Hand-over after the visit. The customer is a consumer brand selling upgrade parts for radio-controlled crawlers and buggies, made for it under contract. Its buyers break or drown their steering servos. It wants a high-torque digital RC servo of standard size, with its steering arm, 20,000 a year.

**Performance at 8.4 V**
- 45 kg·cm (4.41 N·m) at stall, for half a second.
- 0.10 s per 60°, unloaded; 180° of travel.
- Working load 4.5 kg at the arm's outer hole: held without limit, moved against half of the time.
- Free play at the arm no more than 1°.

**It must fit**
- Tray opening 41 × 20.5 mm, with a notch for the lead, 8 mm wide and 3 mm deep, at the output end. M4 fixings on 48.5 × 10 mm. Output axis 10 mm from the opening's middle.
- At most 28 mm below the tray's top face and 24 mm above it, arm included. The body may be 22 mm wide above the tray.
- Output spline: the usual 25 teeth, 5.9 mm over the tips, with an M3 centre thread.
- The car's drag link bolts to the arm with M3, at 20 or 24 mm from the axis.
- Standard three-pin servo plug, 2.54 mm pitch, good for 3 A continuously. The receiver is 200 mm away.

**Mass:** 80 g at most with the arm.

**Environment:** rain, mud, puddles and hosing down. They want IP66.

**Cost:** 20 US dollars ex works. They will pay for strength and sealing, not for machining that nobody needs.

**Our side:** we are a small-servo and gearmotor maker. Our gear shop cuts no teeth finer than module 0.3. Assembly is by hand on one bench, with no shimming or fitting of gears.

## Design

**What the car asks of the shaft**

At stall a link square to the arm pulls with 4.41 / 0.024 = 184 N at the outer hole and 4.41 / 0.020 = 221 N at the inner one. The 4.5 kg working load is 44 N at the outer hole, or 1.06 N·m, so I rate the drive at a quarter of stall, 1.1 N·m.

A 17 × 18 mm coreless brushed motor gives 26 mN·m at 10 A and 30,500 rpm. A brushless motor would need a three-phase bridge and rotor sensing, which the 20 dollars do not favour. The speed asked is 100 rpm, so the ratio may be at most 305. With 70% efficiency assumed, torque needs at least 4.41 / (0.026 × 0.7) = 242. I take 295.

**Four reductions inside 22 mm**

Three stages would save a gear. With the last at 3.56 : 1, the other two would need 9.1 : 1 each. From an 8-tooth pinion at our finest module, 0.3, that is a 73-tooth wheel of 22 mm, the whole width allowed, with no wall left. Even at the least ratio, 242, it is 20.4 mm over its tips, which leaves 0.8 mm a side for clearance and wall.

Four stages fit: 8:49, 13:41 and 10:43 in module 0.3, then 9:32 in module 0.5. Their wheels stand on three axes: the output's, one 10.3 mm from it and one 8.05 mm beyond that. The largest wheel is the output's, 16.7 mm over its tips, in a body 20 mm wide.

**A standing motor under a tower**

A lying motor would need a right-angle first stage, whose mesh depth is usually shimmed. The brief rules that out, so the motor stands, with spur gears throughout.

Its axis is only 0.55 mm from the second gear's. That gear's lower bush therefore sits on a small tower, which arches over the motor pinion, and the second wheel is a bell over the tower. The first gear drops into an oval nest in the deck and slides 2.3 mm under the arch.

The angle sensor is a potentiometer under the output shaft, turned directly, so gear backlash does not enter its reading. Its 220° track covers the 180°. It costs less than a magnet and a sensor chip.

**Teeth and journals at stall**

The last mesh carries 4.41 / 0.00804 = 549 N tangentially, or 608 N along the line of action. On a 4.8 mm face and a 0.76 mm relative radius, Hertz gives about 2,450 MPa at the pitch point. That calls for hardened flanks. The second and third wheels and the pinions of all three intermediate gears are case-hardened 16MnCr5. The output gear is hardened too, but in stainless 420, because its spline stands outside the seal. The lightly loaded first wheel stays soft, in stainless 303, and the motor pinion is brass.

The second and third gears run in brass bushes on journals solid with their pinions. The third gear's lower journal, 2.48 mm thick, takes about 350 N at stall. With a 3.25 mm lever to its collar it bends at about 760 MPa, which only hardened steel bears. The output bushes' friction adds 5% to these loads: about 640 N along the line of action and 2,510 MPa on the flanks, and about 370 N and 800 MPa at that journal.

Wheels and pinions are turned from bar and hobbed separately, then pressed together tooth into toothed socket. The output spline, module 0.22, is finer than our hobs cut. Its blank is injection moulded in metal with the spline on it, and the gear teeth are hobbed afterwards.

**Holding the output shaft against the link**

The shaft runs in two brass bushes, pressed in with the last mesh between them: 6 mm in the bore and 3.5 mm long above, 4 mm and 5 mm below, both 13 mm outside. Ball bearings of these sizes, an open 686 and a 624, would stand 15.05 mm apart. Tooth load would give them 315 and 293 N. The link's pull, taken at the arm's top face, 12.35 mm above the upper one, would add 401 and 181 N at worst, from the inner hole: 716 and 474 N, though not both at once, against static ratings of about 440 and 485 N.

The upper one would be overloaded at full stall. A ball bearing 15 mm outside would break into the third gear's bush seat, since 10.3 − 7.5 − 3.0 mm is less than nothing.

The potentiometer's slot leaves the lower bush 2.9 mm of whole journal, whose middle is 14 mm below the upper one's, so the bushes get 709 and 510 N. At stall that is 1.05 × 709 / (6 × 3.5) = 35 MPa above and 1.05 × 510 / (4 × 2.9) = 46 MPa below; even soft, this brass yields only at about 120 MPa. They have 0.02 mm of play and, at a friction of 0.1, take 0.1 × (709 × 0.003 + (315 − 195) × 0.002) = 0.24 N·m, so the current limit is trimmed 5% upward. A lower ball bearing would not bear that: 1.05 × 474 = 498 N.

The mounting lugs, 2.4 mm thick, are on the top cover, the piece that holds the upper bearing. The arm is 7075 aluminium, milled and slit, and two M2 screws clamp it on the spline without play.

**A metal belt between moulded covers**

Lifting 1.1 N·m takes about 2.2 A with the output bushes' friction, and 2.2² × 0.84 Ω = 4.1 W of heat. An all-nylon case would be cheapest, but 1.35 mm of it round some 450 mm² of motor would add 4.1 × 0.00135 / (0.3 × 0.00045) = 41 K while it lifts. A case milled from solid aluminium would spend the price on cutting.

So only the middle is aluminium: one extruded section, sawn, faced to 19.1 mm and recessed at both ends. The motor stands in its 17.3 mm bore with heat paste. The covers and the gear deck are moulded in PA6-GF30, which 20,000 a year justifies. This needs draft, and one slide for the lead's window. Six tenons on the top cover key into the deck and align the upper and lower shaft seats without fitting.

**Keeping water out**

Every ring is squeezed between two walls, so no seal depends on screw tension:

- case joints: 0.7 mm cord in a 0.5 mm gap, 29%; the same gasket fits both
- screw shanks: 0.6 mm cord in 0.45 mm, 25%
- output shaft: 0.8 mm cord in 0.625 mm, 22%

The lead passes a silicone grommet in a closed window, whose 1.15 mm bores grip the 1.3 mm cores.

**Current, board and wires**

Stall torque needs 4.41 / (295 × 0.7) = 21.4 mN·m, or 8.2 A; with the output bushes' 0.24 N·m it is 8.7 A. The board limits the current there, and after half a second folds back to the plug's 3 A. A thermistor beside the motor cuts it further above 70 °C. The board lies low beside the motor, between a ledge in the case and the bottom cover.

The lead is 250 mm long. Two wires go to the motor. Three go to the potentiometer in loops, long enough for the board to be soldered outside the case; the wiper's wire dips 0.75 mm to cross under the ground wire.

**Putting together and opening**

Bushes, motor and potentiometer go on the deck, then the first gear, output gear, second and third gears. This gearbox drops into the middle case and the top cover closes it. The lead is threaded through the bottom cover and soldered to the board with the sensor wires. The board is seated, the motor wires are soldered, and the cover closes. Four 30 mm screws from below hold everything, and the arm is clamped on after them. With the arm off, taking the screws out opens both joints.

**Verdicts**

- Stall torque: the motor gives 5.4 N·m before losses in lead and bridge and about 4.9 N·m after them. The output bushes raise the need to 4.65 N·m, which leaves 5% on an assumed efficiency; to be tested. The output bushes see 35 and 46 MPa with the link in the inner hole, against a yield of about 120 MPa. Tooth roots, estimated at 840 to 1,050 MPa with that friction, and the last mesh's flanks, at 2,510 MPa, are to be tested.
- Speed: 0.097 s per 60° without drag; to be tested with the train's friction.
- Working load: the upper output bush sees about 160 N. Holding takes about 1 A and lifting 2.2 A, under the plug's 3 A. Heat in both, and wear of the output bushes and of the third gear's lower bush (about 100 MPa at stall, a quarter of that at work), are to be tested.
- Travel: met, 180°. There is no hard stop; firmware sets the limits.
- Play: the teeth give 0.35° at the arm, and the train's journals bring it to an estimated 0.7°. The output bushes' play adds 0.02 × (1/8.04 + 1/24) = 0.0033 rad, or 0.19°. That makes about 0.9° on nominal centres, but 0.01 mm more between the last two axes adds 0.07°. The tolerance of their seats must be worked out, then the play tested.
- Tray: met. The body is 40 × 20 mm in an opening of 41 × 20.5 mm; the lead's shelf, 6 mm wide, stands out 2.5 mm into the notch, which is 8 mm wide and 3 mm deep. The lug holes and output axis are on the given positions.
- Height and width: met; 24.5 mm of 28 below the tray face, 21.4 mm of 24 above, 20 mm of 22 wide.
- Spline, M3 thread, link holes and lead length: met; 25 teeth and 5.9 mm over the tips, M3 in the shaft, M3 at 20 and 24 mm, and 250 mm of lead for 200 mm. The plug is the standard three-pin one; its maker must confirm 8.7 A for half a second.
- Mass: not shown; 71 g budgeted, but about 74 g when the pieces are added up without the lead. Its cores add about 3 g, and the board's components, grease and heat paste come on top, against 80 g. These must be added up; the output bushes, 8 g of brass, are the first to lighten.
- IP66: to be tested. The case walls outside the gaskets are only 0.32 to 0.35 mm thick, less at their chamfered mouths, and must not be dented before closing.
- Cost: not costed; parts and bench time must be priced against the 20 dollars before tooling. The extruded case, moulded covers and deck, shared gasket, brushed motor and potentiometer serve it.

design.py (build123d, millimetres) builds the pieces and their assembly, and ends with product, the parts list, where each made piece names the folder of its shop programs. Its other words: bodies: what moves as one, the first standing still; joins: how the copies of a body hold; joints: a tree, each at 0 in the pose drawn; couples: gears, screws, belts and cables; cables: drawn only; order: each copy with the way it comes from, and how far; show: about six seconds of the product at work; stands: false if it is held, hung or bolted down; mounted: what a wall, door or bench holds; yearly: how many are made in a year; spec: the ratings, loads, sizes and flows of such a product; drives: what moves each axis; tools: tool points with their payload. Part 1 of 2:

FILE: design.py
"""Standard-size waterproof digital servo: 45 kg cm and 0.10 s per 60 degrees at 8.4 V."""
from collections import namedtuple
from math import acos, atan2, cos, degrees, pi, radians, sin, tan

from build123d import *


# Case; heights named Z_ are measured from the floor
LENGTH, WIDTH, CORNER = 40, 20, 1.5
Z_CASE, Z_COVER = 5.4, 24.5  # the two case joints
Z_ROOF, Z_STRIP, Z_BOSS = 35.7, 36.2, 36.8
FLOOR = 1.2
COVER_DRAFT, DRAFT = 2.5, 1
EDGE, LEAD_IN, PRESS = 0.1, 0.3, 0.02
ROOF_BEVEL, FOOT_R = 0.5, 0.2
OUTPUT_X = -10
STRIP_W, STRIP_NECK_W, STRIP_OCTAGON, STRIP_BLEND = 8.4, 9, 15, 3
BOSS_OCTAGON, BOSS_SLOPE, OCTAGON_R = 12, 35, 1
GATE_D, GATE_DEPTH, PIP_D = 1.4, 0.2, 0.5
DIMPLE_D, DIMPLE_DEPTH = 2.6, 0.3

# Inside of the covers: each enters the middle case with a closed spigot, which carries its gasket
SPIGOT_L, SPIGOT_W, SPIGOT_R, SPIGOT_H, SPIGOT_PLAY = 38.3, 18.3, 1.65, 1.1, 0.04
ROOM_L, ROOM_W, GEAR_ROOM_D, MOTOR_ROOM_D = 36, 16, 17.1, 17.2  # the rooms widen round the output gear and the motor
LEG_GAP = 6  # beyond the gasket the spigots run on as legs, except where they are thin
TENON_X, TENON_L, TENON_H = (-14.3, -5.7, 13.5), 2, 1.5  # the top cover's tenons fit the deck without play
CAP_ROOM_D, CAP_ROOM_DEPTH = 11.6, 0.35

# Lugs: the standard servo pattern, 48 to 49 x 10
LUG_SPAN, LUG_T, LUG_R, LUG_EDGE, LUG_BLEND = 55.2, 2.4, 2, 0.2, 0.3
MOUNT_X, MOUNT_Y, MOUNT_D, MOUNT_PLAY, MOUNT_SLOT = 48.5, 10, 4.6, 0.5, 2.6
GUSSET_L, GUSSET_H, GUSSET_W = 3.5, 1.7, 1

# Case screws
SCREW_X, SCREW_Y = 35, 15
SCREW_D, SCREW_L, SCREW_HEAD_D, SCREW_HEAD_H = 1.8, 30, 3.5, 1.3
SCREW_WELL_D, SCREW_WELL_DEPTH = 3.7, 1.7
SCREW_SHANK_D, SCREW_THREAD_L = 1.5, 10  # the thread is rolled up from the plain shank
SCREW_CLEAR, COVER_CLEAR, SCREW_PILOT, SCREW_PILOT_DEPTH = 2.2, 1.9, 1.45, 8.5
POST_D, POST_FOOT_D, POST_FOOT_H = 3.6, 5.4, 2.4

# Seals; all are round cords, squeezed across between two walls whatever the screws' preload
GASKET_CORD, GASKET_GAP, REBATE_DEPTH, REBATE_LEAD_IN = 0.7, 0.5, 1, 0.15
SCREW_RING_BORE, SCREW_RING_CORD, SCREW_RING_SEAT_D, SCREW_RING_SEAT_DEPTH = 1.4, 0.6, 2.4, 0.8
SHAFT_RING_BORE, SHAFT_RING_CORD, SHAFT_RING_SEAT_D, SHAFT_RING_SEAT_DEPTH = 6, 0.8, 7.25, 1

# Inside of the middle case
CASE_WALL, PORT_WALL, PORT_MOUTH, DIE_R = 1.4, 1.2, 1.4, 0.4
MOTOR_BORE, MOTOR_RING_WALL, MOTOR_RING_GAP = 17.3, 1.2, 11

# Gear train from the motor to the output. The pinions are shifted outward for thick roots and their tips are cut
# back; the two loaded stages have 25 degree flanks. Module, pressure angle, teeth, pinion's shift and tip diameter, backlash:
STAGE_1 = 0.3, 20, (8, 49), 0.5, 3.2, 0.05
STAGE_2 = 0.3, 20, (13, 41), 0.4, 4.7, 0.05
STAGE_3 = 0.3, 25, (10, 43), 0.35, 3.75, 0.04
STAGE_4 = 0.5, 25, (9, 32), 0.4, 5.8, 0.03
CENTRE_X = OUTPUT_X + 10.3
OUTER_X, MOTOR_X = CENTRE_X + 8.05, CENTRE_X + 8.6
WHEEL_1_T, WHEEL_2_T, WHEEL_3_T, OUTPUT_T, MOTOR_PINION_FACE = 0.8, 1, 2.4, 4.8, 1.8
GEAR_GAP, END_PLAY, TOOTH_BEVEL = 0.4, 0.05, 0.2  # gears that pass each other keep half the gap when their end play is used up
BELL_D, BELL_BORE, BELL_WEB = 9.4, 8, 1.5
STUB_1, STUB_2, STUB_3 = (4.2, WHEEL_1_T), (3.25, BELL_WEB + EDGE), (5, WHEEL_3_T)  # diameter and length of the turned-down teeth
SOCKET_1_D, SOCKET_2_D, SOCKET_3_D = 3.6, 2.65, 4  # holes that the toothed sockets are broached from

# The second and third pinions are solid with their journals, which run in brass bushes; the first gear runs on the third's
CENTRE_BORE, OUTER_BORE, JOURNAL_PLAY, GEAR_BORE = 2.5, 2, 0.02, 2.53
DECK_JOURNAL_L, COVER_JOURNAL_L, OUTER_JOURNAL_L, COLLAR_D = 4.3, 2.9, 2.6, 3.1
Bush = namedtuple("Bush", "bore seat_d flange_d length")
DECK_BUSH, COVER_BUSH, OUTER_BUSH = Bush(CENTRE_BORE, 6, 7, 1.9), Bush(CENTRE_BORE, 6, 7, 2.8), Bush(OUTER_BORE, 3, 4, 2.5)
BUSH_FLANGE_T, BUSH_PRESS, BUSH_BOSS_WALL, WEB_T = 0.25, 0.03, 1.4, 1.6

# The output shaft's plain brass bearings; ball bearings of these sizes, 686 and 624, would be overloaded at stall
Bearing = namedtuple("Bearing", "bore outside width")
UPPER_BEARING, LOWER_BEARING = Bearing(6, 13, 3.5), Bearing(4, 13, 5)
BEARING_PRESS = 0.04  # they are pressed in, up to shoulders

# The deck, and heights in the gearbox
Z_DECK, DECK_T, NEST_DEPTH, NEST_D, NEST_SLIDE = 19, 3, 1, 15.7, 2.3  # the first gear drops into its nest, then slides under the tower
Z_NEST = Z_DECK + DECK_T - NEST_DEPTH
Z_GEAR_1 = Z_NEST + BUSH_FLANGE_T + END_PLAY
Z_GEAR_2 = Z_GEAR_1 + WHEEL_1_T + GEAR_GAP
Z_OUTPUT = Z_GEAR_2 + WHEEL_2_T + GEAR_GAP
Z_GEAR_TOP = Z_OUTPUT + OUTPUT_T + GEAR_GAP + WHEEL_3_T
Z_SEATS = Z_GEAR_TOP + END_PLAY + BUSH_FLANGE_T  # underside of the bosses in the top cover
PINION_1_FACE, PINION_2_FACE, PINION_3_FACE = (face + GEAR_GAP for face in (WHEEL_2_T, WHEEL_3_T, OUTPUT_T))
BELL_H, COLLAR_L = Z_GEAR_TOP - PINION_2_FACE - Z_GEAR_2, GEAR_GAP - END_PLAY
Z_PINION_2 = Z_GEAR_TOP - PINION_2_FACE - STUB_2[1]
Z_TOWER, Z_TOWER_STEP, Z_ARCH = Z_PINION_2 - 2 * END_PLAY - BUSH_FLANGE_T, 25.3, 22.8
TOWER_D, TOWER_TOP_D, TOWER_ROOM_L, TOWER_ROOM_W = 7.4, 4.7, 5, 4.8
Z_LOWER_BEARING, LOWER_BOSS_D = Z_NEST - LOWER_BEARING.width, 16
Z_POT = Z_LOWER_BEARING - 1  # underside of the bearing's boss

# Output shaft: the standard 25-tooth servo spline, 5.9 over the tips
Gear = namedtuple("Gear", "module angle teeth shift tip_d thinning")
SPLINE = Gear(0.22, 30, 25, -0.1, 5.9, 0.02)
Z_SHAFT_END, SPLINE_L, SHAFT_HOLE_D = 42.6, 5.8, 6.3
SHAFT_THREAD, SHAFT_THREAD_DEPTH, SHAFT_DRILL, SHAFT_DRILL_DEPTH, SHAFT_SINK_D = 3, 5, 2.5, 14.5, 3.5
UPPER_SHOULDER_D, LOWER_SHOULDER_D = 6.6, 4.8
DRIVE_SLOT_W, DRIVE_SLOT_DEPTH = 1.4, 2

# Motor and potentiometer
MOTOR_D, MOTOR_L, MOTOR_CAP_D, MOTOR_CAP_L = 17, 18, 11, 1.6
MOTOR_NOSE_D, MOTOR_NOSE_L, MOTOR_SHAFT_D, MOTOR_SHAFT_L, MOTOR_END_D, MOTOR_PINION_BORE = 6, 1.2, 1.5, 3.4, 1.2, 1.15
MOTOR_SCREW_PITCH, MOTOR_SCREW_WELL_D, MOTOR_SCREW_WELL_DEPTH, MOTOR_THREAD_DEPTH = 12, 3.5, 1.5, 3.2
MOTOR_TAG_R, MOTOR_TAG_ANGLE, MOTOR_TAG_H = 8, 28, 0.9
SMALL_SCREW_D, SMALL_SCREW_CLEAR, MOTOR_SCREW_L, POT_SCREW_L, POT_SCREW_PILOT = 1.6, 1.8, 4, 5, 1.35
POT_D, POT_H, POT_EAR_D, POT_EAR_T, POT_EAR_R, POT_EAR_ANGLE = 9.6, 3.5, 3.6, 0.8, 8.4, 45
POT_NOSE_D, POT_NOSE_L, POT_SHAFT_D, POT_SHAFT_L, POT_BLADE_L, POT_BLADE_T = 6, 0.7, 3, 2.9, 2, 1.46
POT_SLIT_W, POT_SLIT_L = 0.4, 3.5  # the slit blade springs into its slot without play
POT_TAB_W, POT_TAG_X, POT_TAG_Y, POT_TAG_L, POT_TAG_PITCH = 1.6, 3, -6.1, 0.9, 1.2

# Board and inner wires
Z_BOARD, BOARD_T, BOARD_PLAY, BOARD_END_X, BOARD_MOTOR_GAP = 7.2, 1, 0.1, 2, 0.4
LEAD_PAD_X, LEAD_PAD_PITCH, LEAD_HOLE = -13.2, 2.1, 1
MOTOR_PAD_X, MOTOR_PAD_Y, MOTOR_WIRE_D = -2.6, 4.2, 1.3
POT_PAD_X, POT_HOLE, SENSOR_WIRE_D, SENSOR_LOOP_X = -1.7, 0.6, 0.6, -12.2
SENSOR_CROSS_X, WIPER_DIP = -8.7, 0.75  # from here on the wiper's wire crosses under the ground wire

# Lead, its exit and its plug
CORE_D, CORE_WEB, Z_LEAD = 1.3, 0.4, 3
SHELF_L, SHELF_W, SHELF_TIP_W, SHELF_T, SHELF_RISE = 2.5, 6, 5.6, 1, 0.3
GROMMET_H = 3.8
GROMMET_BORE = 1.15  # it grips each core all round
WINDOW_W, WINDOW_H, WINDOW_R, NECK_SQUEEZE, GROMMET_LIP, GROMMET_LIP_T = 5, 2.6, 0.8, 0.15, 0.45, 0.9
END_WALL = (LENGTH - ROOM_L) / 2
PLUG_L, PLUG_W, PLUG_T, PLUG_PITCH = 14, 7.9, 2.6, 2.54  # three-pin servo plug

# The 250 long lead as it lies: x, y, z and heading of its middle core
LEAD_RUN = [(-23, 0, Z_LEAD, 180), (-33, 2.5, 5, 167), (-57, 7.5, 5, 168), (-79, 15, 4, 145), (-88, 28, 2.5, 115), (-98, 35.5, 1.5, 175), (-115, 33, 0.7, 192),
            (-150, 10, 0.7, 245), (-140, -25, 0.7, 320), (-83, -43, PLUG_T / 2, 350)]
PLUG_AT, PLUG_ANGLE = LEAD_RUN[-1][:2], LEAD_RUN[-1][3]

# Horn; its arm lies along its own +x
HORN_ANGLE, Z_HORN_TOP = 177, 45.9
HUB_D, HUB_H, ARM_W, ARM_T, ARM_BLEND, HORN_EDGE = 14.6, 6.1, 7.8, 3.6, 14, 0.15
LINK_HOLES, LINK_THREAD, LINK_SINK_D, PAD_W, TIP_X = (20, 24), 3, 3.4, 6, 24.3
CUP_D, CUP_DEPTH, CENTRE_HOLE_D = 8.2, 1.2, 3.5
SLIT_W, SLIT_END_X, SLIT_END_D = 0.6, 8.7, 2.7
CLAMP_X, CLAMP_Z, CLAMP_SEAT_Y, CLAMP_WELL_D = 4.8, 1.8, 2.9, 4.2
CLAMP_D, CLAMP_L, CLAMP_CLEAR, CLAMP_HEAD_D, CLAMP_HEAD_H, CLAMP_KEY = 2, 8, 2.2, 3.8, 2, 1.5
SPLINE_SOCKET_D, SPLINE_PLAY, SOCKET_SINK, CHIP_ROOM = 5.1, 0.02, 0.6, 1.1
Z_HORN = Z_HORN_TOP - HUB_H
SOCKET_DEPTH = Z_SHAFT_END - Z_HORN

UP = (Align.CENTER, Align.CENTER, Align.MIN)
DOWN = (Align.CENTER, Align.CENTER, Align.MAX)
FLIP = Location((0, 0, 0), (180, 0, 0))
SCREW_PLACES = [(sx * SCREW_X / 2, sy * SCREW_Y / 2) for sx in (-1, 1) for sy in (-1, 1)]
LEAD_PADS = [(LEAD_PAD_X, k * LEAD_PAD_PITCH) for k in (1, 0, -1)]  # minus, plus, signal
MOTOR_PADS = [(MOTOR_PAD_X, k * MOTOR_PAD_Y) for k in (1, -1)]
POT_PADS = [(POT_PAD_X, k * POT_TAG_PITCH) for k in (1, 0, -1)]  # wiper, ground, 3.3 V
POT_TAGS_Y = [POT_TAG_Y + k * POT_TAG_PITCH for k in (0, -1, 1)]  # wiper in the middle, ground and 3.3 V at the track's ends


def polar(radius, angle):
    return radius * cos(radians(angle)), radius * sin(radians(angle))


def case_outline(inset=0.0, z=0.0):
    """The body's bevelled rectangle, set in all round."""
    with BuildSketch(Plane.XY.offset(z)) as outline:
        Rectangle(LENGTH - 2 * inset, WIDTH - 2 * inset)
        chamfer(outline.vertices(), CORNER - inset * (2 - 2 ** 0.5))
    return outline.sketch


def spigot_outline(grow=0.0, z=0.0):
    """Outside of the covers' spigots; grown, it is the case's recess or the gasket's rebate."""
    with BuildSketch(Plane.XY.offset(z)) as outline:
        RectangleRounded(SPIGOT_L + 2 * grow, SPIGOT_W + 2 * grow, SPIGOT_R + grow)
    return outline.sketch


def room_outline(start_x, round_x, round_d, z):
    """The room in a cover: a rectangle from start_x on and a circle at round_x, less the screw posts."""
    with BuildSketch(Plane.XY.offset(z)) as room:
        with Locations((start_x, 0)):
            Rectangle(ROOM_L / 2 - start_x, ROOM_W, align=(Align.MIN, Align.CENTER))
        with Locations((round_x, 0)):
            Circle(round_d / 2)
        with Locations(SCREW_PLACES):
            Circle(POST_D / 2, mode=Mode.SUBTRACT)
    return room.sketch


def tenon_outlines(z, over):
    """The top cover's six tenons, from the room's edge to this far beyond the spigot's; run on, they are the deck's notches."""
    thickness = (SPIGOT_W - ROOM_W) / 2 + over
    with BuildSketch(Plane.XY.offset(z)) as tenons:
        with Locations([(x, side * (ROOM_W + thickness) / 2) for x in TENON_X for side in (-1, 1)]):
            Rectangle(TENON_L, thickness)
    return tenons.sketch


def screw_notches(play=0.0):
    """What the four case screws take from the corners of the deck and the board."""
    with BuildSketch() as notches:
        with GridLocations(LENGTH, WIDTH, 2, 2):
            RectangleRounded(LENGTH - SCREW_X + SCREW_CLEAR + 2 * play, WIDTH - SCREW_Y + SCREW_CLEAR + 2 * play, SCREW_CLEAR / 2)
    return notches.sketch


def leg_outlines(round_x, z):
    """The legs on a cover's spigot, which part at the screws, at the ends and beside the round part of its room."""
    with BuildSketch(Plane.XY.offset(z)) as legs:
        add(spigot_outline())
        add(screw_notches(), mode=Mode.SUBTRACT)
        Rectangle(ROOM_L, ROOM_W, mode=Mode.SUBTRACT)
        Rectangle(LENGTH, LEG_GAP, mode=Mode.SUBTRACT)
        with Locations((round_x, 0)):
            Rectangle(LEG_GAP, WIDTH, mode=Mode.SUBTRACT)
    return legs.sketch


def outer_edges(edges):
    """Those that lie in the spigot's outer faces."""
    return [edge for edge in edges if abs(edge.center().X) > SPIGOT_L / 2 - PRESS or abs(edge.center().Y) > SPIGOT_W / 2 - PRESS]


def involute(angle):
    return tan(angle) - angle


def gear_pair(stage, centres):
    """A stage's pinion, and its wheel with the shift that this centre distance asks for."""
    module, angle, (few, many), shift, tip_d, backlash = stage
    pressure = radians(angle)
    working = acos(module * (few + many) / 2 * cos(pressure) / centres)
    wheel_shift = round((few + many) * (involute(working) - involute(pressure)) / 2 / tan(pressure) - shift, 3)
    wheel_tip_d = round(module * (many + 2 + 2 * wheel_shift), 1)
    return Gear(module, angle, few, shift, tip_d, backlash / 2), Gear(module, angle, many, wheel_shift, wheel_tip_d, backlash / 2)


MOTOR_PINION, WHEEL_1 = gear_pair(STAGE_1, MOTOR_X - CENTRE_X)
PINION_1, WHEEL_2 = gear_pair(STAGE_2, OUTER_X - CENTRE_X)
PINION_2, WHEEL_3 = gear_pair(STAGE_3, OUTER_X - CENTRE_X)
PINION_3, OUTPUT_WHEEL = gear_pair(STAGE_4, CENTRE_X - OUTPUT_X)
POT_EARS = [polar(POT_EAR_R, side * POT_EAR_ANGLE) for side in (-1, 1)]


def half_tooth(gear, radius):
    """Half the angle that an involute tooth spans at this radius, in degrees."""
    pitch, pressure = gear.module * gear.teeth / 2, radians(gear.angle)
    thickness = gear.module * (pi / 2 + 2 * gear.shift * tan(pressure)) - gear.thinning
    return degrees(thickness / 2 / pitch + involute(pressure) - involute(acos(min(pitch * cos(pressure) / radius, 1))))


def gear_outline(gear, z=0.0):
    """Involute spur teeth, the first one on +x."""
    tip, root = gear.tip_d / 2, gear.module * (gear.teeth / 2 + gear.shift - 1.25)
    foot = max(root, gear.module * gear.teeth / 2 * cos(radians(gear.angle)))
    flank = [(r, half_tooth(gear, r)) for r in (foot, (foot + tip) / 2, tip)]
    step, edges = 360 / gear.teeth, []
    for middle in (k * step for k in range(gear.teeth)):
        rise = [polar(r, middle - half) for r, half in flank]
        fall = [polar(r, middle + half) for r, half in reversed(flank)]
        gap = [polar(root, middle + turn) for turn in (flank[0][1], step / 2, step - flank[0][1])]
        arcs = [rise, [rise[-1], polar(tip, middle), fall[0]], fall, gap]
        edges += [Edge.make_three_point_arc(*points) for points in arcs]
        if foot > root:
            edges += [Edge.make_line(fall[-1], gap[0]), Edge.make_line(gap[-1], polar(foot, middle + step - flank[0][1]))]
    with BuildSketch(Plane.XY.offset(z)) as outline:
        add(Face(Wire(edges)))
    return outline.sketch


def tip_bevel(gear, z, size):
    """The ring that bevels the teeth's upper ends at this height; a negative size bevels their lower ends."""
    tip, run_out = gear.tip_d / 2, size * (1 + EDGE / abs(size))
    with BuildPart() as ring:
        with BuildSketch(Plane.XZ):
            Polygon((tip - abs(size), z), (tip + EDGE, z - run_out), (tip + EDGE, z), align=None)
        revolve(axis=Axis.Z)
    return ring.part


def socket_points(gear, minor_d, major_d):
    """Corners of the broached socket that takes these teeth."""
    flank = [(r, half_tooth(gear, r)) for r in (minor_d / 2, (minor_d + major_d) / 4, major_d / 2)]
    tooth = [(r, -half) for r, half in flank] + flank[::-1]
    return [polar(r, k * 360 / gear.teeth + turn) for k in range(gear.teeth) for r, turn in tooth]


def stub_socket(gear, stub, minor_d):
    return socket_points(gear, minor_d, stub[0] - PRESS)


def spline_socket():
    return socket_points(SPLINE._replace(thinning=SPLINE.thinning - SPLINE_PLAY), SPLINE_SOCKET_D, SPLINE.tip_d + SPLINE_PLAY)


def seat(diameter, depth, lead_in):
    """The room of a round seat with a chamfered mouth, from z = 0 up."""
    with BuildPart() as room:
        Cylinder(diameter / 2, depth, align=UP)
        Cone(diameter / 2 + lead_in, diameter / 2, lead_in, align=UP)
    return room.part


def bush_seat(size):
    return seat(size.seat_d, size.length + 2 * EDGE, 2 * EDGE)


def bearing_seat(size):
    return seat(size.outside - BEARING_PRESS, size.width, LEAD_IN)


def strip_outline(inset, z, end):
    """The raised strip on the roof, which widens to an octagon round the shaft."""
    with BuildSketch(Plane.XY.offset(z)) as strip:
        with Locations((OUTPUT_X, 0)):
            RegularPolygon(STRIP_OCTAGON / 2 - inset, 8, major_radius=False, rotation=22.5)
            Rectangle(end - inset - OUTPUT_X, STRIP_W - 2 * inset, align=(Align.MIN, Align.CENTER))
            Rectangle(end - inset + OUTPUT_X, STRIP_NECK_W - 2 * inset, align=(Align.MAX, Align.CENTER))
        corners = strip.vertices().filter_by_position(Axis.X, 1 - end, 0)
        fillet([v for v in corners if abs(v.Y) <= STRIP_NECK_W / 2 + EDGE], STRIP_BLEND + inset)
        fillet(strip.vertices().group_by(Axis.Y)[0] + strip.vertices().group_by(Axis.Y)[-1], OCTAGON_R + ROOF_BEVEL - inset)
    return strip.sketch


def make_top_cover():
    roof, strip, boss, seats = (z - Z_COVER for z in (Z_ROOF, Z_STRIP, Z_BOSS, Z_SEATS))
    eaves, ceiling = roof - ROOF_BEVEL, roof - FLOOR
    lean = eaves * tan(radians(COVER_DRAFT))
    roof_end = LENGTH / 2 - lean - ROOF_BEVEL
    deck = Z_DECK + DECK_T - Z_COVER
    bushes = [(CENTRE_X, COVER_BUSH), (OUTER_X, OUTER_BUSH)]
    with BuildPart() as cover:
        # Lugs with their open mounting holes
        with BuildSketch():
            RectangleRounded(LUG_SPAN, WIDTH, LUG_R)
            with GridLocations(MOUNT_X, MOUNT_Y, 2, 2):
                SlotCenterToCenter(MOUNT_PLAY, MOUNT_D, mode=Mode.SUBTRACT)
            with GridLocations(LUG_SPAN, MOUNT_Y, 2, 2):
                Rectangle(MOUNT_D, MOUNT_SLOT, mode=Mode.SUBTRACT)
        extrude(amount=LUG_T, taper=COVER_DRAFT)
        fillet(cover.edges().group_by(Axis.Z)[-1], LUG_EDGE)
        # Gear housing with a bevelled roof
        extrude(case_outline(), amount=eaves, taper=COVER_DRAFT)
        extrude(case_outline(lean, eaves), amount=ROOF_BEVEL, taper=45)
        # Raised strip and shaft boss
        loft([strip_outline(0, roof, roof_end), strip_outline(strip - roof, strip, roof_end)], ruled=True)
        with BuildSketch(Plane.XY.offset(strip)) as octagon:
            with Locations((OUTPUT_X, 0)):
                RegularPolygon(BOSS_OCTAGON / 2, 8, major_radius=False, rotation=22.5)
            fillet(octagon.vertices(), OCTAGON_R)
        extrude(amount=boss - strip, taper=BOSS_SLOPE)
        # Blends at the lugs' roots, and a gusset on the lug at the motor end
        wall_x = LENGTH / 2 - LUG_T * tan(radians(COVER_DRAFT))
        with BuildSketch(Plane.XZ):
            with Locations((wall_x - EDGE, LUG_T)):
                Rectangle(LUG_BLEND + EDGE, LUG_BLEND, align=(Align.MIN, Align.MIN))
            with Locations((wall_x + LUG_BLEND - PRESS, LUG_T + LUG_BLEND)):
                Circle(LUG_BLEND, mode=Mode.SUBTRACT)
            mirror(about=Plane.YZ)
        extrude(amount=WIDTH / 2 - CORNER - EDGE, both=True)
        with BuildSketch(Plane.XZ):
            Polygon((wall_x - EDGE, LUG_T), (LENGTH / 2 + GUSSET_L, LUG_T), (wall_x - EDGE, LUG_T + GUSSET_H + EDGE), align=None)
        extrude(amount=GUSSET_W / 2, both=True)
        # Spigot, gear room, and the legs that hold the deck down and key into it
        extrude(spigot_outline(), amount=-SPIGOT_H)
        extrude(room_outline(OUTPUT_X, OUTPUT_X, GEAR_ROOM_D, -SPIGOT_H), amount=ceiling + SPIGOT_H, taper=DRAFT / 2, mode=Mode.SUBTRACT)
        extrude(leg_outlines(OUTPUT_X, -SPIGOT_H), amount=deck + SPIGOT_H, dir=(0, 0, 1))
        chamfer(outer_edges(cover.edges().group_by(Axis.Z)[0]), 2 * EDGE)
        extrude(tenon_outlines(deck, -2 * EDGE), amount=-TENON_H)
        chamfer(cover.edges().group_by(Axis.Z)[0], LEAD_IN)
        # Bosses for the bearing and the bushes, tied to the walls by webs
        with BuildSketch(Plane.XY.offset(ceiling)):
            with Locations((OUTPUT_X, 0)):
                Circle(GEAR_ROOM_D / 2 + EDGE)
            for x, size in bushes:
                with Locations((x, 0)):
                    Circle(size.seat_d / 2 + BUSH_BOSS_WALL)
                    Rectangle(WEB_T, SPIGOT_W)
            Rectangle(SPIGOT_L, WEB_T)
        extrude(amount=seats - ceiling, taper=DRAFT)
        with Locations((OUTPUT_X, 0, seats)):
            add(bearing_seat(UPPER_BEARING), mode=Mode.SUBTRACT)
            Cylinder(SHAFT_HOLE_D / 2, boss - seats, align=UP, mode=Mode.SUBTRACT)
        with Locations((OUTPUT_X, 0, seats + UPPER_BEARING.width)):
            add(seat(SHAFT_RING_SEAT_D, SHAFT_RING_SEAT_DEPTH, EDGE), mode=Mode.SUBTRACT)
        for x, size in bushes:
            with Locations((x, 0, seats)):
                add(bush_seat(size), mode=Mode.SUBTRACT)
        with Locations([(x, y, -SPIGOT_H) for x, y in SCREW_PLACES]):
            Cone(COVER_CLEAR / 2, SCREW_PILOT / 2, 2 * SPIGOT_H, align=UP, mode=Mode.SUBTRACT)
            Cone((SCREW_PILOT + EDGE) / 2, (SCREW_PILOT - EDGE) / 2, SPIGOT_H + SCREW_PILOT_DEPTH, align=UP, mode=Mode.SUBTRACT)
        # Dimple with its pip, in the middle of the strip
        with Locations((0, 0, strip)):
            Cone(GATE_D / 2 - GATE_DEPTH, GATE_D / 2, GATE_DEPTH, align=DOWN, mode=Mode.SUBTRACT)
            Cone(PIP_D / 2 + EDGE, PIP_D / 2, GATE_DEPTH, align=DOWN)
    return cover.part


def case_section():
    """The middle case's extrusion: a room for the board, an open ring for the motor and four screw ports."""
    with BuildSketch() as board_room:
        add(case_outline(CASE_WALL))
        with Locations((MOTOR_X, 0)):
            Circle(MOTOR_BORE / 2 + MOTOR_RING_WALL, mode=Mode.SUBTRACT)
            Rectangle(LENGTH, WIDTH, align=(Align.MIN, Align.CENTER), mode=Mode.SUBTRACT)
        for x, y in SCREW_PLACES[:2]:
            with Locations((x, y)):
                Circle(SCREW_CLEAR / 2 + PORT_WALL, mode=Mode.SUBTRACT)
                Circle(SCREW_CLEAR / 2)
                Rectangle(SCREW_CLEAR + PORT_WALL, PORT_MOUTH, rotation=degrees(atan2(-y, abs(y))), align=(Align.MIN, Align.CENTER))
    with BuildSketch() as section:
        add(case_outline())
        add(board_room.sketch, mode=Mode.SUBTRACT)
        with Locations((MOTOR_X, 0)):
            Circle(MOTOR_BORE / 2, mode=Mode.SUBTRACT)
            Rectangle(SCREW_X / 2 - MOTOR_X, MOTOR_RING_GAP, align=(Align.MIN, Align.CENTER), mode=Mode.SUBTRACT)
        with Locations((SCREW_X / 2, 0)):
            SlotCenterToCenter(SCREW_Y, SCREW_CLEAR, rotation=90, mode=Mode.SUBTRACT)
        fillet([v for room in section.face().inner_wires() for v in room.vertices() if v.X < 0 or abs(v.Y) > MOTOR_BORE / 2], DIE_R)
    return section.sketch


def make_middle_case():
    height = Z_COVER - Z_CASE
    with BuildPart() as case:
        extrude(case_section(), amount=height)
        # At each end a recess, for the deck above and the board below, and the gasket's rebate with its lead-in
        extrude(spigot_outline(SPIGOT_PLAY, height), amount=Z_DECK - Z_COVER, mode=Mode.SUBTRACT)
        extrude(spigot_outline(SPIGOT_PLAY), amount=Z_BOARD + BOARD_T + BOARD_PLAY - Z_CASE, mode=Mode.SUBTRACT)
        for z in (0, height):
            extrude(spigot_outline(GASKET_GAP, z), amount=REBATE_DEPTH, both=True, mode=Mode.SUBTRACT)
        ends = case.faces().sort_by(Axis.Z)
        chamfer([edge for end in (ends[0], ends[-1]) for edge in end.inner_wires()[0].edges()], REBATE_LEAD_IN)
    return case.part


def window_outline(x, grow=0.0):
    """The lead's window in the bottom cover, about the lead's axis; grown, it is the grommet's neck or lip."""
    with BuildSketch(Plane.YZ.offset(x)) as window:
        RectangleRounded(WINDOW_W + 2 * grow, WINDOW_H + 2 * grow, WINDOW_R + grow)
    return window.sketch


def lead_window():
    with BuildPart() as window:
        extrude(window_outline(0), amount=END_WALL + EDGE)
        extrude(window_outline(0, LEAD_IN), amount=LEAD_IN, taper=45)
    return window.part


def make_bottom_cover():
    end, legs = -LENGTH / 2, Z_CASE + SPIGOT_H
    with BuildPart() as cover:
        extrude(case_outline(z=Z_CASE), amount=-Z_CASE, taper=DRAFT / 2)
        fillet(cover.edges().group_by(Axis.Z)[0], FOOT_R)
        # Shelf under the lead; its underside rises toward the tip
        with BuildSketch(Plane.XY.offset(SHELF_T)) as shelf:
            Polygon((end + CORNER, SHELF_W / 2), (end, SHELF_W / 2), (end - SHELF_L, SHELF_TIP_W / 2), (end - SHELF_L, -SHELF_TIP_W / 2), (end, -SHELF_W / 2), (end + CORNER, -SHELF_W / 2), align=None)
            fillet(shelf.vertices().group_by(Axis.X)[0], 3 * EDGE)
        extrude(amount=-SHELF_T, taper=DRAFT)
        with BuildSketch(Plane.XZ):
            Polygon((end, 0), (end - SHELF_L, SHELF_RISE), (end - SHELF_L, 0), align=None)
        extrude(amount=SHELF_W, both=True, mode=Mode.SUBTRACT)
        # Spigot, room, the legs that carry the board, and the posts' feet over the screw wells
        extrude(spigot_outline(z=Z_CASE), amount=SPIGOT_H)
        extrude(room_outline(-ROOM_L / 2, MOTOR_X, MOTOR_ROOM_D, legs), amount=FLOOR - legs, taper=DRAFT / 2, mode=Mode.SUBTRACT)
        extrude(leg_outlines(MOTOR_X, legs), amount=Z_BOARD - legs, dir=(0, 0, 1))
        chamfer(outer_edges(cover.edges().group_by(Axis.Z)[-1]), 2 * EDGE)
        with BuildSketch(Plane.XY.offset(FLOOR)):
            with Locations(SCREW_PLACES):
                Circle(POST_FOOT_D / 2)
            add(spigot_outline(), mode=Mode.INTERSECT)
        extrude(amount=POST_FOOT_H, taper=DRAFT)
        with Locations((MOTOR_X, 0, FLOOR)):
            Cone(CAP_ROOM_D / 2, CAP_ROOM_D / 2 + CAP_ROOM_DEPTH, CAP_ROOM_DEPTH, align=DOWN, mode=Mode.SUBTRACT)
        # Closed window for the grommet, under the gasket's joint
        with Locations((end, 0, Z_LEAD)):
            add(lead_window(), mode=Mode.SUBTRACT)
        # Screw wells, each with a seat for its O-ring
        with Locations(SCREW_PLACES):
            Cylinder(SCREW_WELL_D / 2, SCREW_WELL_DEPTH, align=UP, mode=Mode.SUBTRACT)
            Cylinder(SCREW_RING_SEAT_D / 2, SCREW_WELL_DEPTH + SCREW_RING_SEAT_DEPTH, align=UP, mode=Mode.SUBTRACT)
            Cylinder(COVER_CLEAR / 2, Z_BOARD, align=UP, mode=Mode.SUBTRACT)
        # Gate dimple with the gate's pip
        Cone(DIMPLE_D / 2, GATE_D / 2, DIMPLE_DEPTH, align=UP, mode=Mode.SUBTRACT)
        Cone(GATE_D / 2 - 2 * EDGE, GATE_D / 2 - EDGE, DIMPLE_DEPTH, align=UP)
    return cover.part


def nest_outline(z):
    with BuildSketch(Plane.XY.offset(z)) as nest:
        with Locations((CENTRE_X - NEST_SLIDE / 2, 0)):
            SlotCenterToCenter(NEST_SLIDE, NEST_D)
    return nest.sketch


def tower_room(grow=0.0):
    """Room for the motor pinion and the first wheel's rim under the tower; its core goes in through the motor's pilot."""
    with BuildPart() as room:
        with BuildSketch():
            with Locations((OUTER_X + (TOWER_ROOM_L - TOWER_ROOM_W) / 2, 0)):
                SlotOverall(TOWER_ROOM_L + 2 * grow, TOWER_ROOM_W + 2 * grow)
        extrude(amount=Z_ARCH - Z_DECK, taper=DRAFT / 2)
    return room.part


def make_gear_deck():
    under, nest, arch, step, tower = (z - Z_DECK for z in (Z_POT, Z_NEST, Z_ARCH, Z_TOWER_STEP, Z_TOWER))
    pot_screws = [(OUTPUT_X + x, y, under) for x, y in POT_EARS]
    with BuildPart() as deck:
        with BuildSketch():
            Rectangle(SPIGOT_L, SPIGOT_W)
            add(screw_notches(), mode=Mode.SUBTRACT)
        extrude(amount=DECK_T)
        chamfer(deck.edges().group_by(Axis.Z)[0], 2 * EDGE)
        extrude(tenon_outlines(DECK_T, EDGE), amount=-TENON_H - EDGE, mode=Mode.SUBTRACT)
        # Boss for the lower bearing; the potentiometer is screwed under it
        with BuildSketch():
            with Locations((OUTPUT_X, 0)):
                Circle(LOWER_BOSS_D / 2)
                with Locations(POT_EARS):
                    Circle(POT_EAR_D / 2)
        extrude(amount=under, taper=DRAFT / 2)
        # Tower for the second gear; it is open toward the first wheel's nest and arches over the motor pinion
        with Locations((OUTER_X, 0, DECK_T)):
            Cone(TOWER_D / 2, TOWER_D / 2 - EDGE, step - DECK_T, align=UP)
        extrude(nest_outline(nest), amount=step - nest, taper=-DRAFT / 2, mode=Mode.SUBTRACT)
        with Locations((OUTER_X, 0, arch)):
            Cone(TOWER_TOP_D / 2, TOWER_TOP_D / 2 - EDGE / 2, tower - arch, align=UP)
        add(tower_room(), mode=Mode.SUBTRACT)
        # Seats for the bearing and the two bushes
        with Locations((OUTPUT_X, 0, nest)):
            Cone(LOWER_BEARING.outside / 2 + LEAD_IN + EDGE, LOWER_BEARING.outside / 2 + 2 * LEAD_IN, NEST_DEPTH, align=UP, mode=Mode.SUBTRACT)
        for x, z, room in ((OUTPUT_X, nest, bearing_seat(LOWER_BEARING)), (CENTRE_X, nest, bush_seat(DECK_BUSH)), (OUTER_X, tower, bush_seat(OUTER_BUSH))):
            with Locations(Location((x, 0, z)) * FLIP):
                add(room, mode=Mode.SUBTRACT)
        # Pilots and screw holes for the motor and the potentiometer
        with Locations((MOTOR_X, 0)):
            add(seat(MOTOR_NOSE_D + PRESS, MOTOR_NOSE_L + EDGE, LEAD_IN), mode=Mode.SUBTRACT)
        with Locations([(MOTOR_X, side * MOTOR_SCREW_PITCH / 2, DECK_T) for side in (-1, 1)]):
            CounterBoreHole(SMALL_SCREW_CLEAR / 2, MOTOR_SCREW_WELL_D / 2, MOTOR_SCREW_WELL_DEPTH, DECK_T)
        with Locations((OUTPUT_X, 0, under)):
            add(seat(POT_NOSE_D + 2 * PRESS, Z_LOWER_BEARING - Z_POT, LEAD_IN), mode=Mode.SUBTRACT)
        with Locations(pot_screws):
            add(seat(POT_SCREW_PILOT, POT_SCREW_L, 2 * EDGE), mode=Mode.SUBTRACT)
    return deck.part


def output_shaft():
    upper, lower, end = Z_SEATS - END_PLAY - Z_OUTPUT, Z_NEST + END_PLAY - Z_OUTPUT, Z_SHAFT_END - Z_OUTPUT
    foot = Z_LOWER_BEARING - Z_OUTPUT + EDGE
    with BuildPart() as shaft:
        # Shoulders and journals
        Cylinder(UPPER_SHOULDER_D / 2, upper, align=UP)
        Cylinder(UPPER_BEARING.bore / 2, end - SPLINE_L, align=UP)
        chamfer(shaft.edges().group_by(Axis.Z)[-1], 2 * EDGE)
        Cylinder(LOWER_SHOULDER_D / 2, -lower, align=DOWN)
        Cylinder(LOWER_BEARING.bore / 2, -foot, align=DOWN)
        chamfer(shaft.edges().group_by(Axis.Z)[0], LEAD_IN)
        # Spline with its lead-in, and the M3 thread for a horn screw
        extrude(gear_outline(SPLINE, end - SPLINE_L), amount=SPLINE_L)
        add(tip_bevel(SPLINE, end, LEAD_IN), mode=Mode.SUBTRACT)
        with Locations((0, 0, end)):
            CounterSinkHole(SHAFT_THREAD / 2, SHAFT_SINK_D / 2, SHAFT_THREAD_DEPTH, 90)
            Hole(SHAFT_DRILL / 2, SHAFT_DRILL_DEPTH)
        # Slot that turns the potentiometer, with a flared mouth
        with BuildSketch(Plane.YZ):
            with Locations((0, foot)):
                Rectangle(DRIVE_SLOT_W, DRIVE_SLOT_DEPTH, align=(Align.CENTER, Align.MIN))
                Trapezoid(DRIVE_SLOT_W + 2 * LEAD_IN, LEAD_IN, 45, align=(Align.CENTER, Align.MIN))
        extrude(amount=LOWER_BEARING.bore, both=True, mode=Mode.SUBTRACT)
    return shaft.part


def make_output_gear():
    with BuildPart() as gear:
        extrude(gear_outline(OUTPUT_WHEEL), amount=OUTPUT_T)
        add(tip_bevel(OUTPUT_WHEEL, OUTPUT_T, LEAD_IN), mode=Mode.SUBTRACT)
        add(output_shaft())
    return gear.part


def pinion(gear, face, stub):
    """From z = 0 the teeth are turned down to a stub, which is pressed into the wheel; their far ends are bevelled to slide into mesh."""
    with BuildPart() as part:
        extrude(gear_outline(gear), amount=stub[1] + face)
        with BuildSketch(Plane.XZ):
            Polygon((stub[0] / 2 - TOOTH_BEVEL, 0), (stub[0], 0), (stub[0], stub[1]), (stub[0] / 2, stub[1]), (stub[0] / 2, TOOTH_BEVEL), align=None)
        revolve(axis=Axis.Z, mode=Mode.SUBTRACT)
        add(tip_bevel(gear, stub[1] + face, TOOTH_BEVEL), mode=Mode.SUBTRACT)
    return part.part


def socket(gear, stub, minor_d, z):
    """The room of a toothed socket for a pinion's stub, countersunk at its mouth z to centre it."""
    with BuildPart() as room:
        with BuildSketch():
            Polygon(*stub_socket(gear, stub, minor_d), align=None)
        extrude(amount=z)
        with Locations((0, 0, z)):
            Cone(minor_d / 2 - EDGE, stub[0] / 2 + EDGE, (stub[0] - minor_d) / 2 + 2 * EDGE, align=DOWN)
    return room.part


def wheel(gear, thickness, bevel, socket_room):
    with BuildPart() as part:
        extrude(gear_outline(gear), amount=thickness)
        add(tip_bevel(gear, thickness, bevel), mode=Mode.SUBTRACT)
        add(socket_room, mode=Mode.SUBTRACT)
    return part.part


def make_first_wheel():
    return wheel(WHEEL_1, WHEEL_1_T, EDGE, socket(PINION_1, STUB_1, SOCKET_1_D, WHEEL_1_T))


def make_first_pinion():
    with BuildPart() as part:
        add(pinion(PINION_1, PINION_1_FACE, STUB_1))
        Hole(GEAR_BORE / 2)
        chamfer([edge for edge in part.edges().filter_by(GeomType.CIRCLE) if edge.is_closed], EDGE)
    return part.part


def make_second_wheel():  # a bell that covers the deck's tower
    with BuildPart() as bell:
        extrude(gear_outline(WHEEL_2), amount=WHEEL_2_T)
        add(tip_bevel(WHEEL_2, 0, -TOOTH_BEVEL), mode=Mode.SUBTRACT)
        Cylinder(BELL_D / 2, BELL_H, align=UP)
        chamfer(bell.edges().group_by(Axis.Z)[-1], LEAD_IN)
        Cylinder(BELL_BORE / 2, BELL_H - BELL_WEB, align=UP, mode=Mode.SUBTRACT)
        add(socket(PINION_2, STUB_2, SOCKET_2_D, BELL_H), mode=Mode.SUBTRACT)
    return bell.part


def make_second_pinion():
    with BuildPart() as part:
        add(pinion(PINION_2, PINION_2_FACE, STUB_2))
        with Locations((0, 0, -OUTER_JOURNAL_L)):
            Cylinder((OUTER_BORE - JOURNAL_PLAY) / 2, STUB_2[1] + PINION_2_FACE + 2 * OUTER_JOURNAL_L, align=UP)
        chamfer(part.edges().group_by(Axis.Z)[0] + part.edges().group_by(Axis.Z)[-1], LEAD_IN)
    return part.part


def make_third_wheel():
    return wheel(WHEEL_3, WHEEL_3_T, TOOTH_BEVEL, socket(PINION_3, STUB_3, SOCKET_3_D, WHEEL_3_T))


def make_third_pinion():  # its collar stands on the first pinion
    collar = STUB_3[1] + PINION_3_FACE + COLLAR_L
    with BuildPart() as part:
        add(pinion(PINION_3, PINION_3_FACE, STUB_3))
        Cylinder(COLLAR_D / 2, collar, align=UP)
        with Locations((0, 0, -COVER_JOURNAL_L)):
            Cylinder((CENTRE_BORE - JOURNAL_PLAY) / 2, COVER_JOURNAL_L + collar + DECK_JOURNAL_L, align=UP)
        chamfer(part.edges().group_by(Axis.Z)[0] + part.edges().group_by(Axis.Z)[-1], LEAD_IN)
    return part.part


def make_motor_pinion():
    with BuildPart() as part:
        extrude(gear_outline(MOTOR_PINION), amount=MOTOR_PINION_FACE)
        add(seat(MOTOR_PINION_BORE, MOTOR_PINION_FACE, EDGE), mode=Mode.SUBTRACT)
    return part.part


def bush(size):
    """A flanged plain bearing; the flange, under z = 0, is its stop and the gear's thrust face."""
    with BuildPart() as part:
        Cylinder((size.seat_d + BUSH_PRESS) / 2, size.length, align=UP)
        chamfer(part.edges().group_by(Axis.Z)[-1], 2 * EDGE)
        Cylinder(size.flange_d / 2, BUSH_FLANGE_T, align=DOWN)
        Hole(size.bore / 2)
        chamfer(part.edges().group_by(Axis.Z)[0].sort_by(SortBy.RADIUS)[0], 2 * EDGE)
    return part.part


def make_deck_bush():
    return bush(DECK_BUSH)


def make_cover_bush():
    return bush(COVER_BUSH)


def make_outer_bush():
    return bush(OUTER_BUSH)


def output_bush(size):
    """A plain ring, bored wider than the shaft's journal by the play; the shaft's shoulders run against its end."""
    with BuildPart() as ring:
        Cylinder(size.outside / 2, size.width, align=UP)
        chamfer(ring.edges().filter_by(GeomType.CIRCLE), 1.5 * EDGE)
        Hole((size.bore + JOURNAL_PLAY) / 2)
    return ring.part


def make_upper_bush():
    return output_bush(UPPER_BEARING)


def make_lower_bush():
    return output_bush(LOWER_BEARING)


def make_gasket():  # drawn free; it is squeezed between a cover's spigot and the case's rebate
    path = spigot_outline(GASKET_GAP / 2).wire()
    with BuildPart() as gasket:
        with BuildSketch(Plane(path @ 0, x_dir=(0, 0, 1), z_dir=path % 0)):
            Circle(GASKET_CORD / 2)
        sweep(path=path)
    return gasket.part


def lead_section(x=0.0):
    """The grommet's passage, as moulded: three cores side by side and the webs that join them."""
    with BuildSketch(Plane.YZ.offset(x)) as section:
        with GridLocations(CORE_D, 0, 3, 1):
            Circle(GROMMET_BORE / 2)
        Rectangle(2 * CORE_D, CORE_WEB)
    return section.sketch


def make_grommet():  # its origin is on the lead's axis, in the case's end face
    with BuildPart() as grommet:
        with BuildSketch(Plane.XY.offset(SHELF_T - Z_LEAD)):
            Polygon((0, SHELF_W / 2), (-SHELF_L, SHELF_TIP_W / 2 - EDGE), (-SHELF_L, EDGE - SHELF_TIP_W / 2), (0, -SHELF_W / 2), align=None)
        extrude(amount=GROMMET_H)
        fillet(grommet.edges().group_by(Axis.Z)[-1].sort_by(Axis.X)[:3], 5 * EDGE)
        extrude(window_outline(0, NECK_SQUEEZE), amount=END_WALL)
        extrude(window_outline(END_WALL, GROMMET_LIP), amount=GROMMET_LIP_T, taper=30)
        extrude(lead_section(), amount=END_WALL + GROMMET_LIP_T, both=True, mode=Mode.SUBTRACT)
    return grommet.part


def board_outline():
    with BuildSketch() as outline:
        with Locations((BOARD_END_X, 0)):
            Rectangle(SPIGOT_L / 2 - BOARD_PLAY + BOARD_END_X, SPIGOT_W - 2 * BOARD_PLAY, align=(Align.MAX, Align.CENTER))
        with Locations((MOTOR_X, 0)):
            Circle(MOTOR_D / 2 + BOARD_MOTOR_GAP, mode=Mode.SUBTRACT)
        add(screw_notches(BOARD_PLAY), mode=Mode.SUBTRACT)
    return outline.sketch


def make_board():
    with BuildPart() as board:
        extrude(board_outline(), amount=BOARD_T)
        with Locations(LEAD_PADS + MOTOR_PADS):
            Hole(LEAD_HOLE / 2)
        with Locations(POT_PADS):
            Hole(POT_HOLE / 2)
    return board.part


def horn_outline():
    """Hub and arm, blended."""
    with BuildSketch() as outline:
        Circle(HUB_D / 2)
        with Locations((TIP_X / 2, 0)):
            SlotCenterToCenter(TIP_X, ARM_W)
        fillet(outline.vertices().filter_by_position(Axis.X, 1, HUB_D / 2), ARM_BLEND)
    return outline.sketch


def make_horn():
    with BuildPart() as horn:
        with BuildSketch(Plane.XY.offset(HUB_H)):
            add(horn_outline())
        extrude(amount=-ARM_T)
        chamfer(horn.edges().group_by(Axis.Z)[-1], HORN_EDGE)
        with BuildSketch():
            Circle(HUB_D / 2)
            with Locations((sum(LINK_HOLES) / 2, 0)):
                SlotCenterToCenter(LINK_HOLES[1] - LINK_HOLES[0], PAD_W)
        extrude(amount=HUB_H - ARM_T)
        with Locations((0, 0, HUB_H)):
            CounterBoreHole(CENTRE_HOLE_D / 2, CUP_D / 2, CUP_DEPTH)
            Cone(CUP_D / 2, CUP_D / 2 + HORN_EDGE, HORN_EDGE, align=DOWN, mode=Mode.SUBTRACT)
            with Locations([(x, 0) for x in LINK_HOLES]):
                CounterSinkHole(LINK_THREAD / 2, LINK_SINK_D / 2, counter_sink_angle=90)
        with BuildSketch():
            Polygon(*spline_socket(), align=None)
        extrude(amount=SOCKET_DEPTH, mode=Mode.SUBTRACT)
        add(seat(SPLINE_SOCKET_D, SOCKET_DEPTH + CHIP_ROOM, SOCKET_SINK), mode=Mode.SUBTRACT)
        # Slit, ending in a relief hole
        with BuildSketch():
            with Locations((SLIT_END_X, 0)):
                Circle(SLIT_END_D / 2)
                Rectangle(SLIT_END_X + HUB_D, SLIT_W, align=(Align.MAX, Align.CENTER))
        extrude(amount=HUB_H, mode=Mode.SUBTRACT)
        # A clamp screw on each side of the spline, from opposite flanks
        for side in (-1, 1):
            well = Plane((-side * CLAMP_X, side * CLAMP_SEAT_Y, CLAMP_Z), x_dir=(0, 0, -1), z_dir=(0, side, 0))
            with BuildSketch(well):
                with Locations((CLAMP_Z, 0)):
                    SlotCenterToCenter(2 * CLAMP_Z, CLAMP_WELL_D)
            extrude(amount=HUB_D / 2, mode=Mode.SUBTRACT)
            with Locations(well):
                Hole(CLAMP_CLEAR / 2, CLAMP_SEAT_Y)
                Hole(CLAMP_D / 2, CLAMP_SEAT_Y + HUB_D / 2)
    return horn.part

def make_motor():
    with BuildPart() as motor:
        Cylinder(MOTOR_D / 2, MOTOR_L - MOTOR_CAP_L, align=DOWN)
        fillet(motor.edges().filter_by(GeomType.CIRCLE), 0.4)
        Cylinder(MOTOR_CAP_D / 2, MOTOR_L, align=DOWN)
        Cylinder(MOTOR_NOSE_D / 2, MOTOR_NOSE_L, align=UP)
        for side in (-1, 1):
            with Locations(Location((0, 0, MOTOR_TAG_H - MOTOR_L), 180 + side * MOTOR_TAG_ANGLE)):
                Box(MOTOR_TAG_R, 1.4, 0.3, align=(Align.MIN, Align.CENTER, Align.CENTER))  # solder tags
        with GridLocations(0, MOTOR_SCREW_PITCH, 1, 2):
            Cylinder(SMALL_SCREW_D / 2, MOTOR_THREAD_DEPTH, align=DOWN, mode=Mode.SUBTRACT)
        with Locations((0, 0, MOTOR_NOSE_L)):
            Cylinder(MOTOR_SHAFT_D / 2 + PRESS, MOTOR_L, align=DOWN, mode=Mode.SUBTRACT)
    return motor.part


def make_motor_shaft():  # the pinion is pressed up to its step
    with BuildPart() as shaft:
        with Locations((0, 0, MOTOR_SHAFT_L - MOTOR_PINION_FACE)):
            Cylinder(MOTOR_SHAFT_D / 2, MOTOR_L, align=DOWN)
            Cylinder(MOTOR_END_D / 2, MOTOR_PINION_FACE, align=UP)
        chamfer(shaft.edges().group_by(Axis.Z)[-1], 2 * EDGE)
    return shaft.part


def make_potentiometer():
    with BuildPart() as pot:
        with BuildSketch():
            for x, y in POT_EARS:
                SlotCenterPoint((x / 2, y / 2), (x, y), POT_EAR_D)
            with Locations(POT_EARS):
                Circle(SMALL_SCREW_CLEAR / 2, mode=Mode.SUBTRACT)
        extrude(amount=-POT_EAR_T)
        Cylinder(POT_D / 2, POT_H, align=DOWN)
        Cylinder(POT_NOSE_D / 2, POT_NOSE_L, align=UP)
        chamfer(pot.edges().group_by(Axis.Z)[-1], 2 * EDGE)
        with Locations((POT_TAG_X, 0, -POT_H)):
            Box(POT_TAB_W, 1.5 * POT_TAG_PITCH - POT_TAG_Y, POT_EAR_T, align=(Align.CENTER, Align.MAX, Align.MIN))
            with Locations([(0, y) for y in POT_TAGS_Y]):
                Box(0.3, 0.7, POT_TAG_L, align=DOWN)  # solder tags
        with Locations((0, 0, POT_NOSE_L)):
            Cylinder(POT_SHAFT_D / 2 + PRESS, POT_H, align=DOWN, mode=Mode.SUBTRACT)
    return pot.part


def make_potentiometer_shaft():
    with BuildPart() as shaft:
        with Locations((0, 0, POT_SHAFT_L)):
            Cylinder(POT_SHAFT_D / 2, POT_SHAFT_L + POT_H - POT_NOSE_L - EDGE, align=DOWN)
            with GridLocations(0, POT_BLADE_T + POT_SHAFT_D, 1, 2):
                Box(POT_SHAFT_D, POT_SHAFT_D, POT_BLADE_L, align=DOWN, mode=Mode.SUBTRACT)
        chamfer(shaft.edges().group_by(Axis.Z)[-1], 3 * EDGE)
        with Locations((0, 0, POT_SHAFT_L)):
            Box(POT_SHAFT_D + EDGE, POT_SLIT_W, POT_SLIT_L, align=DOWN, mode=Mode.SUBTRACT)
    return shaft.part


def make_o_ring(bore, cord):
    with BuildPart() as ring:
        Torus((bore + cord) / 2, cord / 2)
    return ring.part


def make_pan_screw(d, length, head_d, head_h, point):
    with BuildPart() as screw:
        Cylinder(head_d / 2, head_h, align=UP)
        fillet(screw.edges().group_by(Axis.Z)[-1], head_h / 2)
        Cylinder(d / 2, length - point, align=DOWN)
        with Locations((0, 0, point - length)):
            Cone(d / 2 - min(point, d / 3), d / 2, point, align=DOWN)
        for turn in (0, 90):  # cross recess
            with BuildSketch(Plane.XZ.rotated((0, 0, turn))):
                Polygon((-0.55 * d, head_h), (-0.2 * d, head_h / 5), (0.2 * d, head_h / 5), (0.55 * d, head_h), align=None)
            extrude(amount=d / 8, both=True, mode=Mode.SUBTRACT)
    return screw.part


def make_case_screw():
    with BuildPart() as screw:
        add(make_pan_screw(SCREW_D, SCREW_L, SCREW_HEAD_D, SCREW_HEAD_H, 0.8))
        with BuildSketch():
            Circle(SCREW_D)
            Circle(SCREW_SHANK_D / 2, mode=Mode.SUBTRACT)
        extrude(amount=SCREW_THREAD_L - SCREW_L, mode=Mode.SUBTRACT)
    return screw.part


def make_clamp_screw():
    with BuildPart() as screw:
        Cylinder(CLAMP_HEAD_D / 2, CLAMP_HEAD_H, align=UP)
        Cylinder(CLAMP_D / 2, CLAMP_L, align=DOWN)
        chamfer(screw.edges().group_by(Axis.Z)[-1] + screw.edges().group_by(Axis.Z)[0], 2 * EDGE)
        with BuildSketch(Plane.XY.offset(CLAMP_HEAD_H)):
            RegularPolygon(CLAMP_KEY / 2, 6, major_radius=False)
        extrude(amount=-0.55 * CLAMP_HEAD_H, mode=Mode.SUBTRACT)
    return screw.part


def make_plug():  # the lead enters at x = 0; two bevelled edges key it
    with BuildPart() as plug:
        Box(PLUG_L, PLUG_W, PLUG_T, align=(Align.MIN, Align.CENTER, Align.MIN))
        chamfer(plug.edges().filter_by(Axis.X).group_by(Axis.Z)[0], 0.7)
        with Locations([(0, k * PLUG_PITCH, PLUG_T / 2) for k in (-1, 0, 1)]):
            Box(PLUG_L / 2, 1.8, 1.8, mode=Mode.SUBTRACT)
            with Locations((PLUG_L, 0, 0)):
                Box(PLUG_L, 0.9, 0.9, mode=Mode.SUBTRACT)
            with Locations((0.7 * PLUG_L, 0, PLUG_T / 2)):
                Box(2.5, 1.5, 0.8, mode=Mode.SUBTRACT)  # latch windows
    return plug.part


def meshed(angle, gear, other, direction):
    """The angle of the other gear, which lies in this direction from one that stands at the given angle."""
    return direction + 180 - 180 / other.teeth + (direction - angle) * gear.teeth / other.teeth


GEAR_3_ANGLE = meshed(HORN_ANGLE, OUTPUT_WHEEL, PINION_3, 0)
GEAR_2_ANGLE = meshed(GEAR_3_ANGLE, WHEEL_3, PINION_2, 0)
GEAR_1_ANGLE = meshed(GEAR_2_ANGLE, WHEEL_2, PINION_1, 180)
MOTOR_ANGLE = meshed(GEAR_1_ANGLE, WHEEL_1, MOTOR_PINION, 0)
HORN_PLACE = Location((OUTPUT_X, 0, Z_HORN), HORN_ANGLE)

if __name__ == "__main__":
    outer_bush, gasket, case_screw = make_outer_bush(), make_gasket(), make_case_screw()
    motor_screw = make_pan_screw(SMALL_SCREW_D, MOTOR_SCREW_L, 3.2, 1.3, 0.2)
    pot_screw = make_pan_screw(SMALL_SCREW_D, POT_SCREW_L, 3, 1.3, 1.3)
    screw_ring, clamp_screw = make_o_ring(SCREW_RING_BORE, SCREW_RING_CORD), make_clamp_screw()
    assembly = Compound(children=[
        Location((0, 0, Z_CASE)) * make_middle_case(),  # Middle case-1
        Location((0, 0, Z_COVER)) * make_top_cover(),  # Top cover-1
        Location((0, 0, 0)) * make_bottom_cover(),  # Bottom cover-1
        Location((0, 0, Z_DECK)) * make_gear_deck(),  # Gear deck-1
        Location((0, 0, Z_COVER - REBATE_DEPTH / 2)) * gasket,  # Gasket-1
        Location((0, 0, Z_CASE + REBATE_DEPTH / 2)) * gasket,  # Gasket-2
        Location((-LENGTH / 2, 0, Z_LEAD)) * make_grommet(),  # Grommet-1
        Location((0, 0, Z_BOARD)) * make_board(),  # Board-1
        *[Location((x, y, SCREW_WELL_DEPTH)) * FLIP * case_screw for x, y in SCREW_PLACES],  # Case screw
        *[Location((x, y, SCREW_WELL_DEPTH + SCREW_RING_SEAT_DEPTH / 2)) * screw_ring for x, y in SCREW_PLACES],  # Screw ring
        Location((MOTOR_X, 0, Z_DECK)) * make_motor(),  # Motor-1
        Location((MOTOR_X, 0, Z_DECK), MOTOR_ANGLE) * make_motor_shaft(),  # Motor shaft-1
        Location((MOTOR_X, 0, Z_DECK + MOTOR_SHAFT_L - MOTOR_PINION_FACE), MOTOR_ANGLE) * make_motor_pinion(),  # Motor pinion-1
        *[Location((MOTOR_X, side * MOTOR_SCREW_PITCH / 2, Z_DECK + DECK_T - MOTOR_SCREW_WELL_DEPTH)) * motor_screw for side in (-1, 1)],  # Motor screw
        Location((OUTPUT_X, 0, Z_POT)) * make_potentiometer(),  # Potentiometer-1
        Location((OUTPUT_X, 0, Z_POT), HORN_ANGLE) * make_potentiometer_shaft(),  # Potentiometer shaft-1
        *[Location((OUTPUT_X + x, y, Z_POT - POT_EAR_T)) * FLIP * pot_screw for x, y in POT_EARS],  # Potentiometer screw
        Location((CENTRE_X, 0, Z_NEST)) * FLIP * make_deck_bush(),  # Deck bush-1
        Location((CENTRE_X, 0, Z_SEATS)) * make_cover_bush(),  # Cover bush-1
        Location((OUTER_X, 0, Z_TOWER)) * FLIP * outer_bush,  # Outer bush-1
        Location((OUTER_X, 0, Z_SEATS)) * outer_bush,  # Outer bush-2
        Location((CENTRE_X, 0, Z_GEAR_1), GEAR_1_ANGLE) * make_first_wheel(),  # First wheel-1
        Location((CENTRE_X, 0, Z_GEAR_1), GEAR_1_ANGLE) * make_first_pinion(),  # First pinion-1
        Location((OUTER_X, 0, Z_GEAR_2), GEAR_2_ANGLE) * make_second_wheel(),  # Second wheel-1
        Location((OUTER_X, 0, Z_PINION_2), GEAR_2_ANGLE) * make_second_pinion(),  # Second pinion-1
        Location((CENTRE_X, 0, Z_GEAR_TOP), GEAR_3_ANGLE) * FLIP * make_third_wheel(),  # Third wheel-1
        Location((CENTRE_X, 0, Z_GEAR_TOP), GEAR_3_ANGLE) * FLIP * make_third_pinion(),  # Third pinion-1
        Location((OUTPUT_X, 0, Z_OUTPUT), HORN_ANGLE) * make_output_gear(),  # Output gear-1
        Location((OUTPUT_X, 0, Z_LOWER_BEARING)) * make_lower_bush(),  # Lower bush-1
        Location((OUTPUT_X, 0, Z_SEATS)) * make_upper_bush(),  # Upper bush-1
        Location((OUTPUT_X, 0, Z_SEATS + UPPER_BEARING.width + SHAFT_RING_SEAT_DEPTH - SHAFT_RING_CORD / 2)) * make_o_ring(SHAFT_RING_BORE, SHAFT_RING_CORD),  # Shaft ring-1
        HORN_PLACE * make_horn(),  # Horn-1
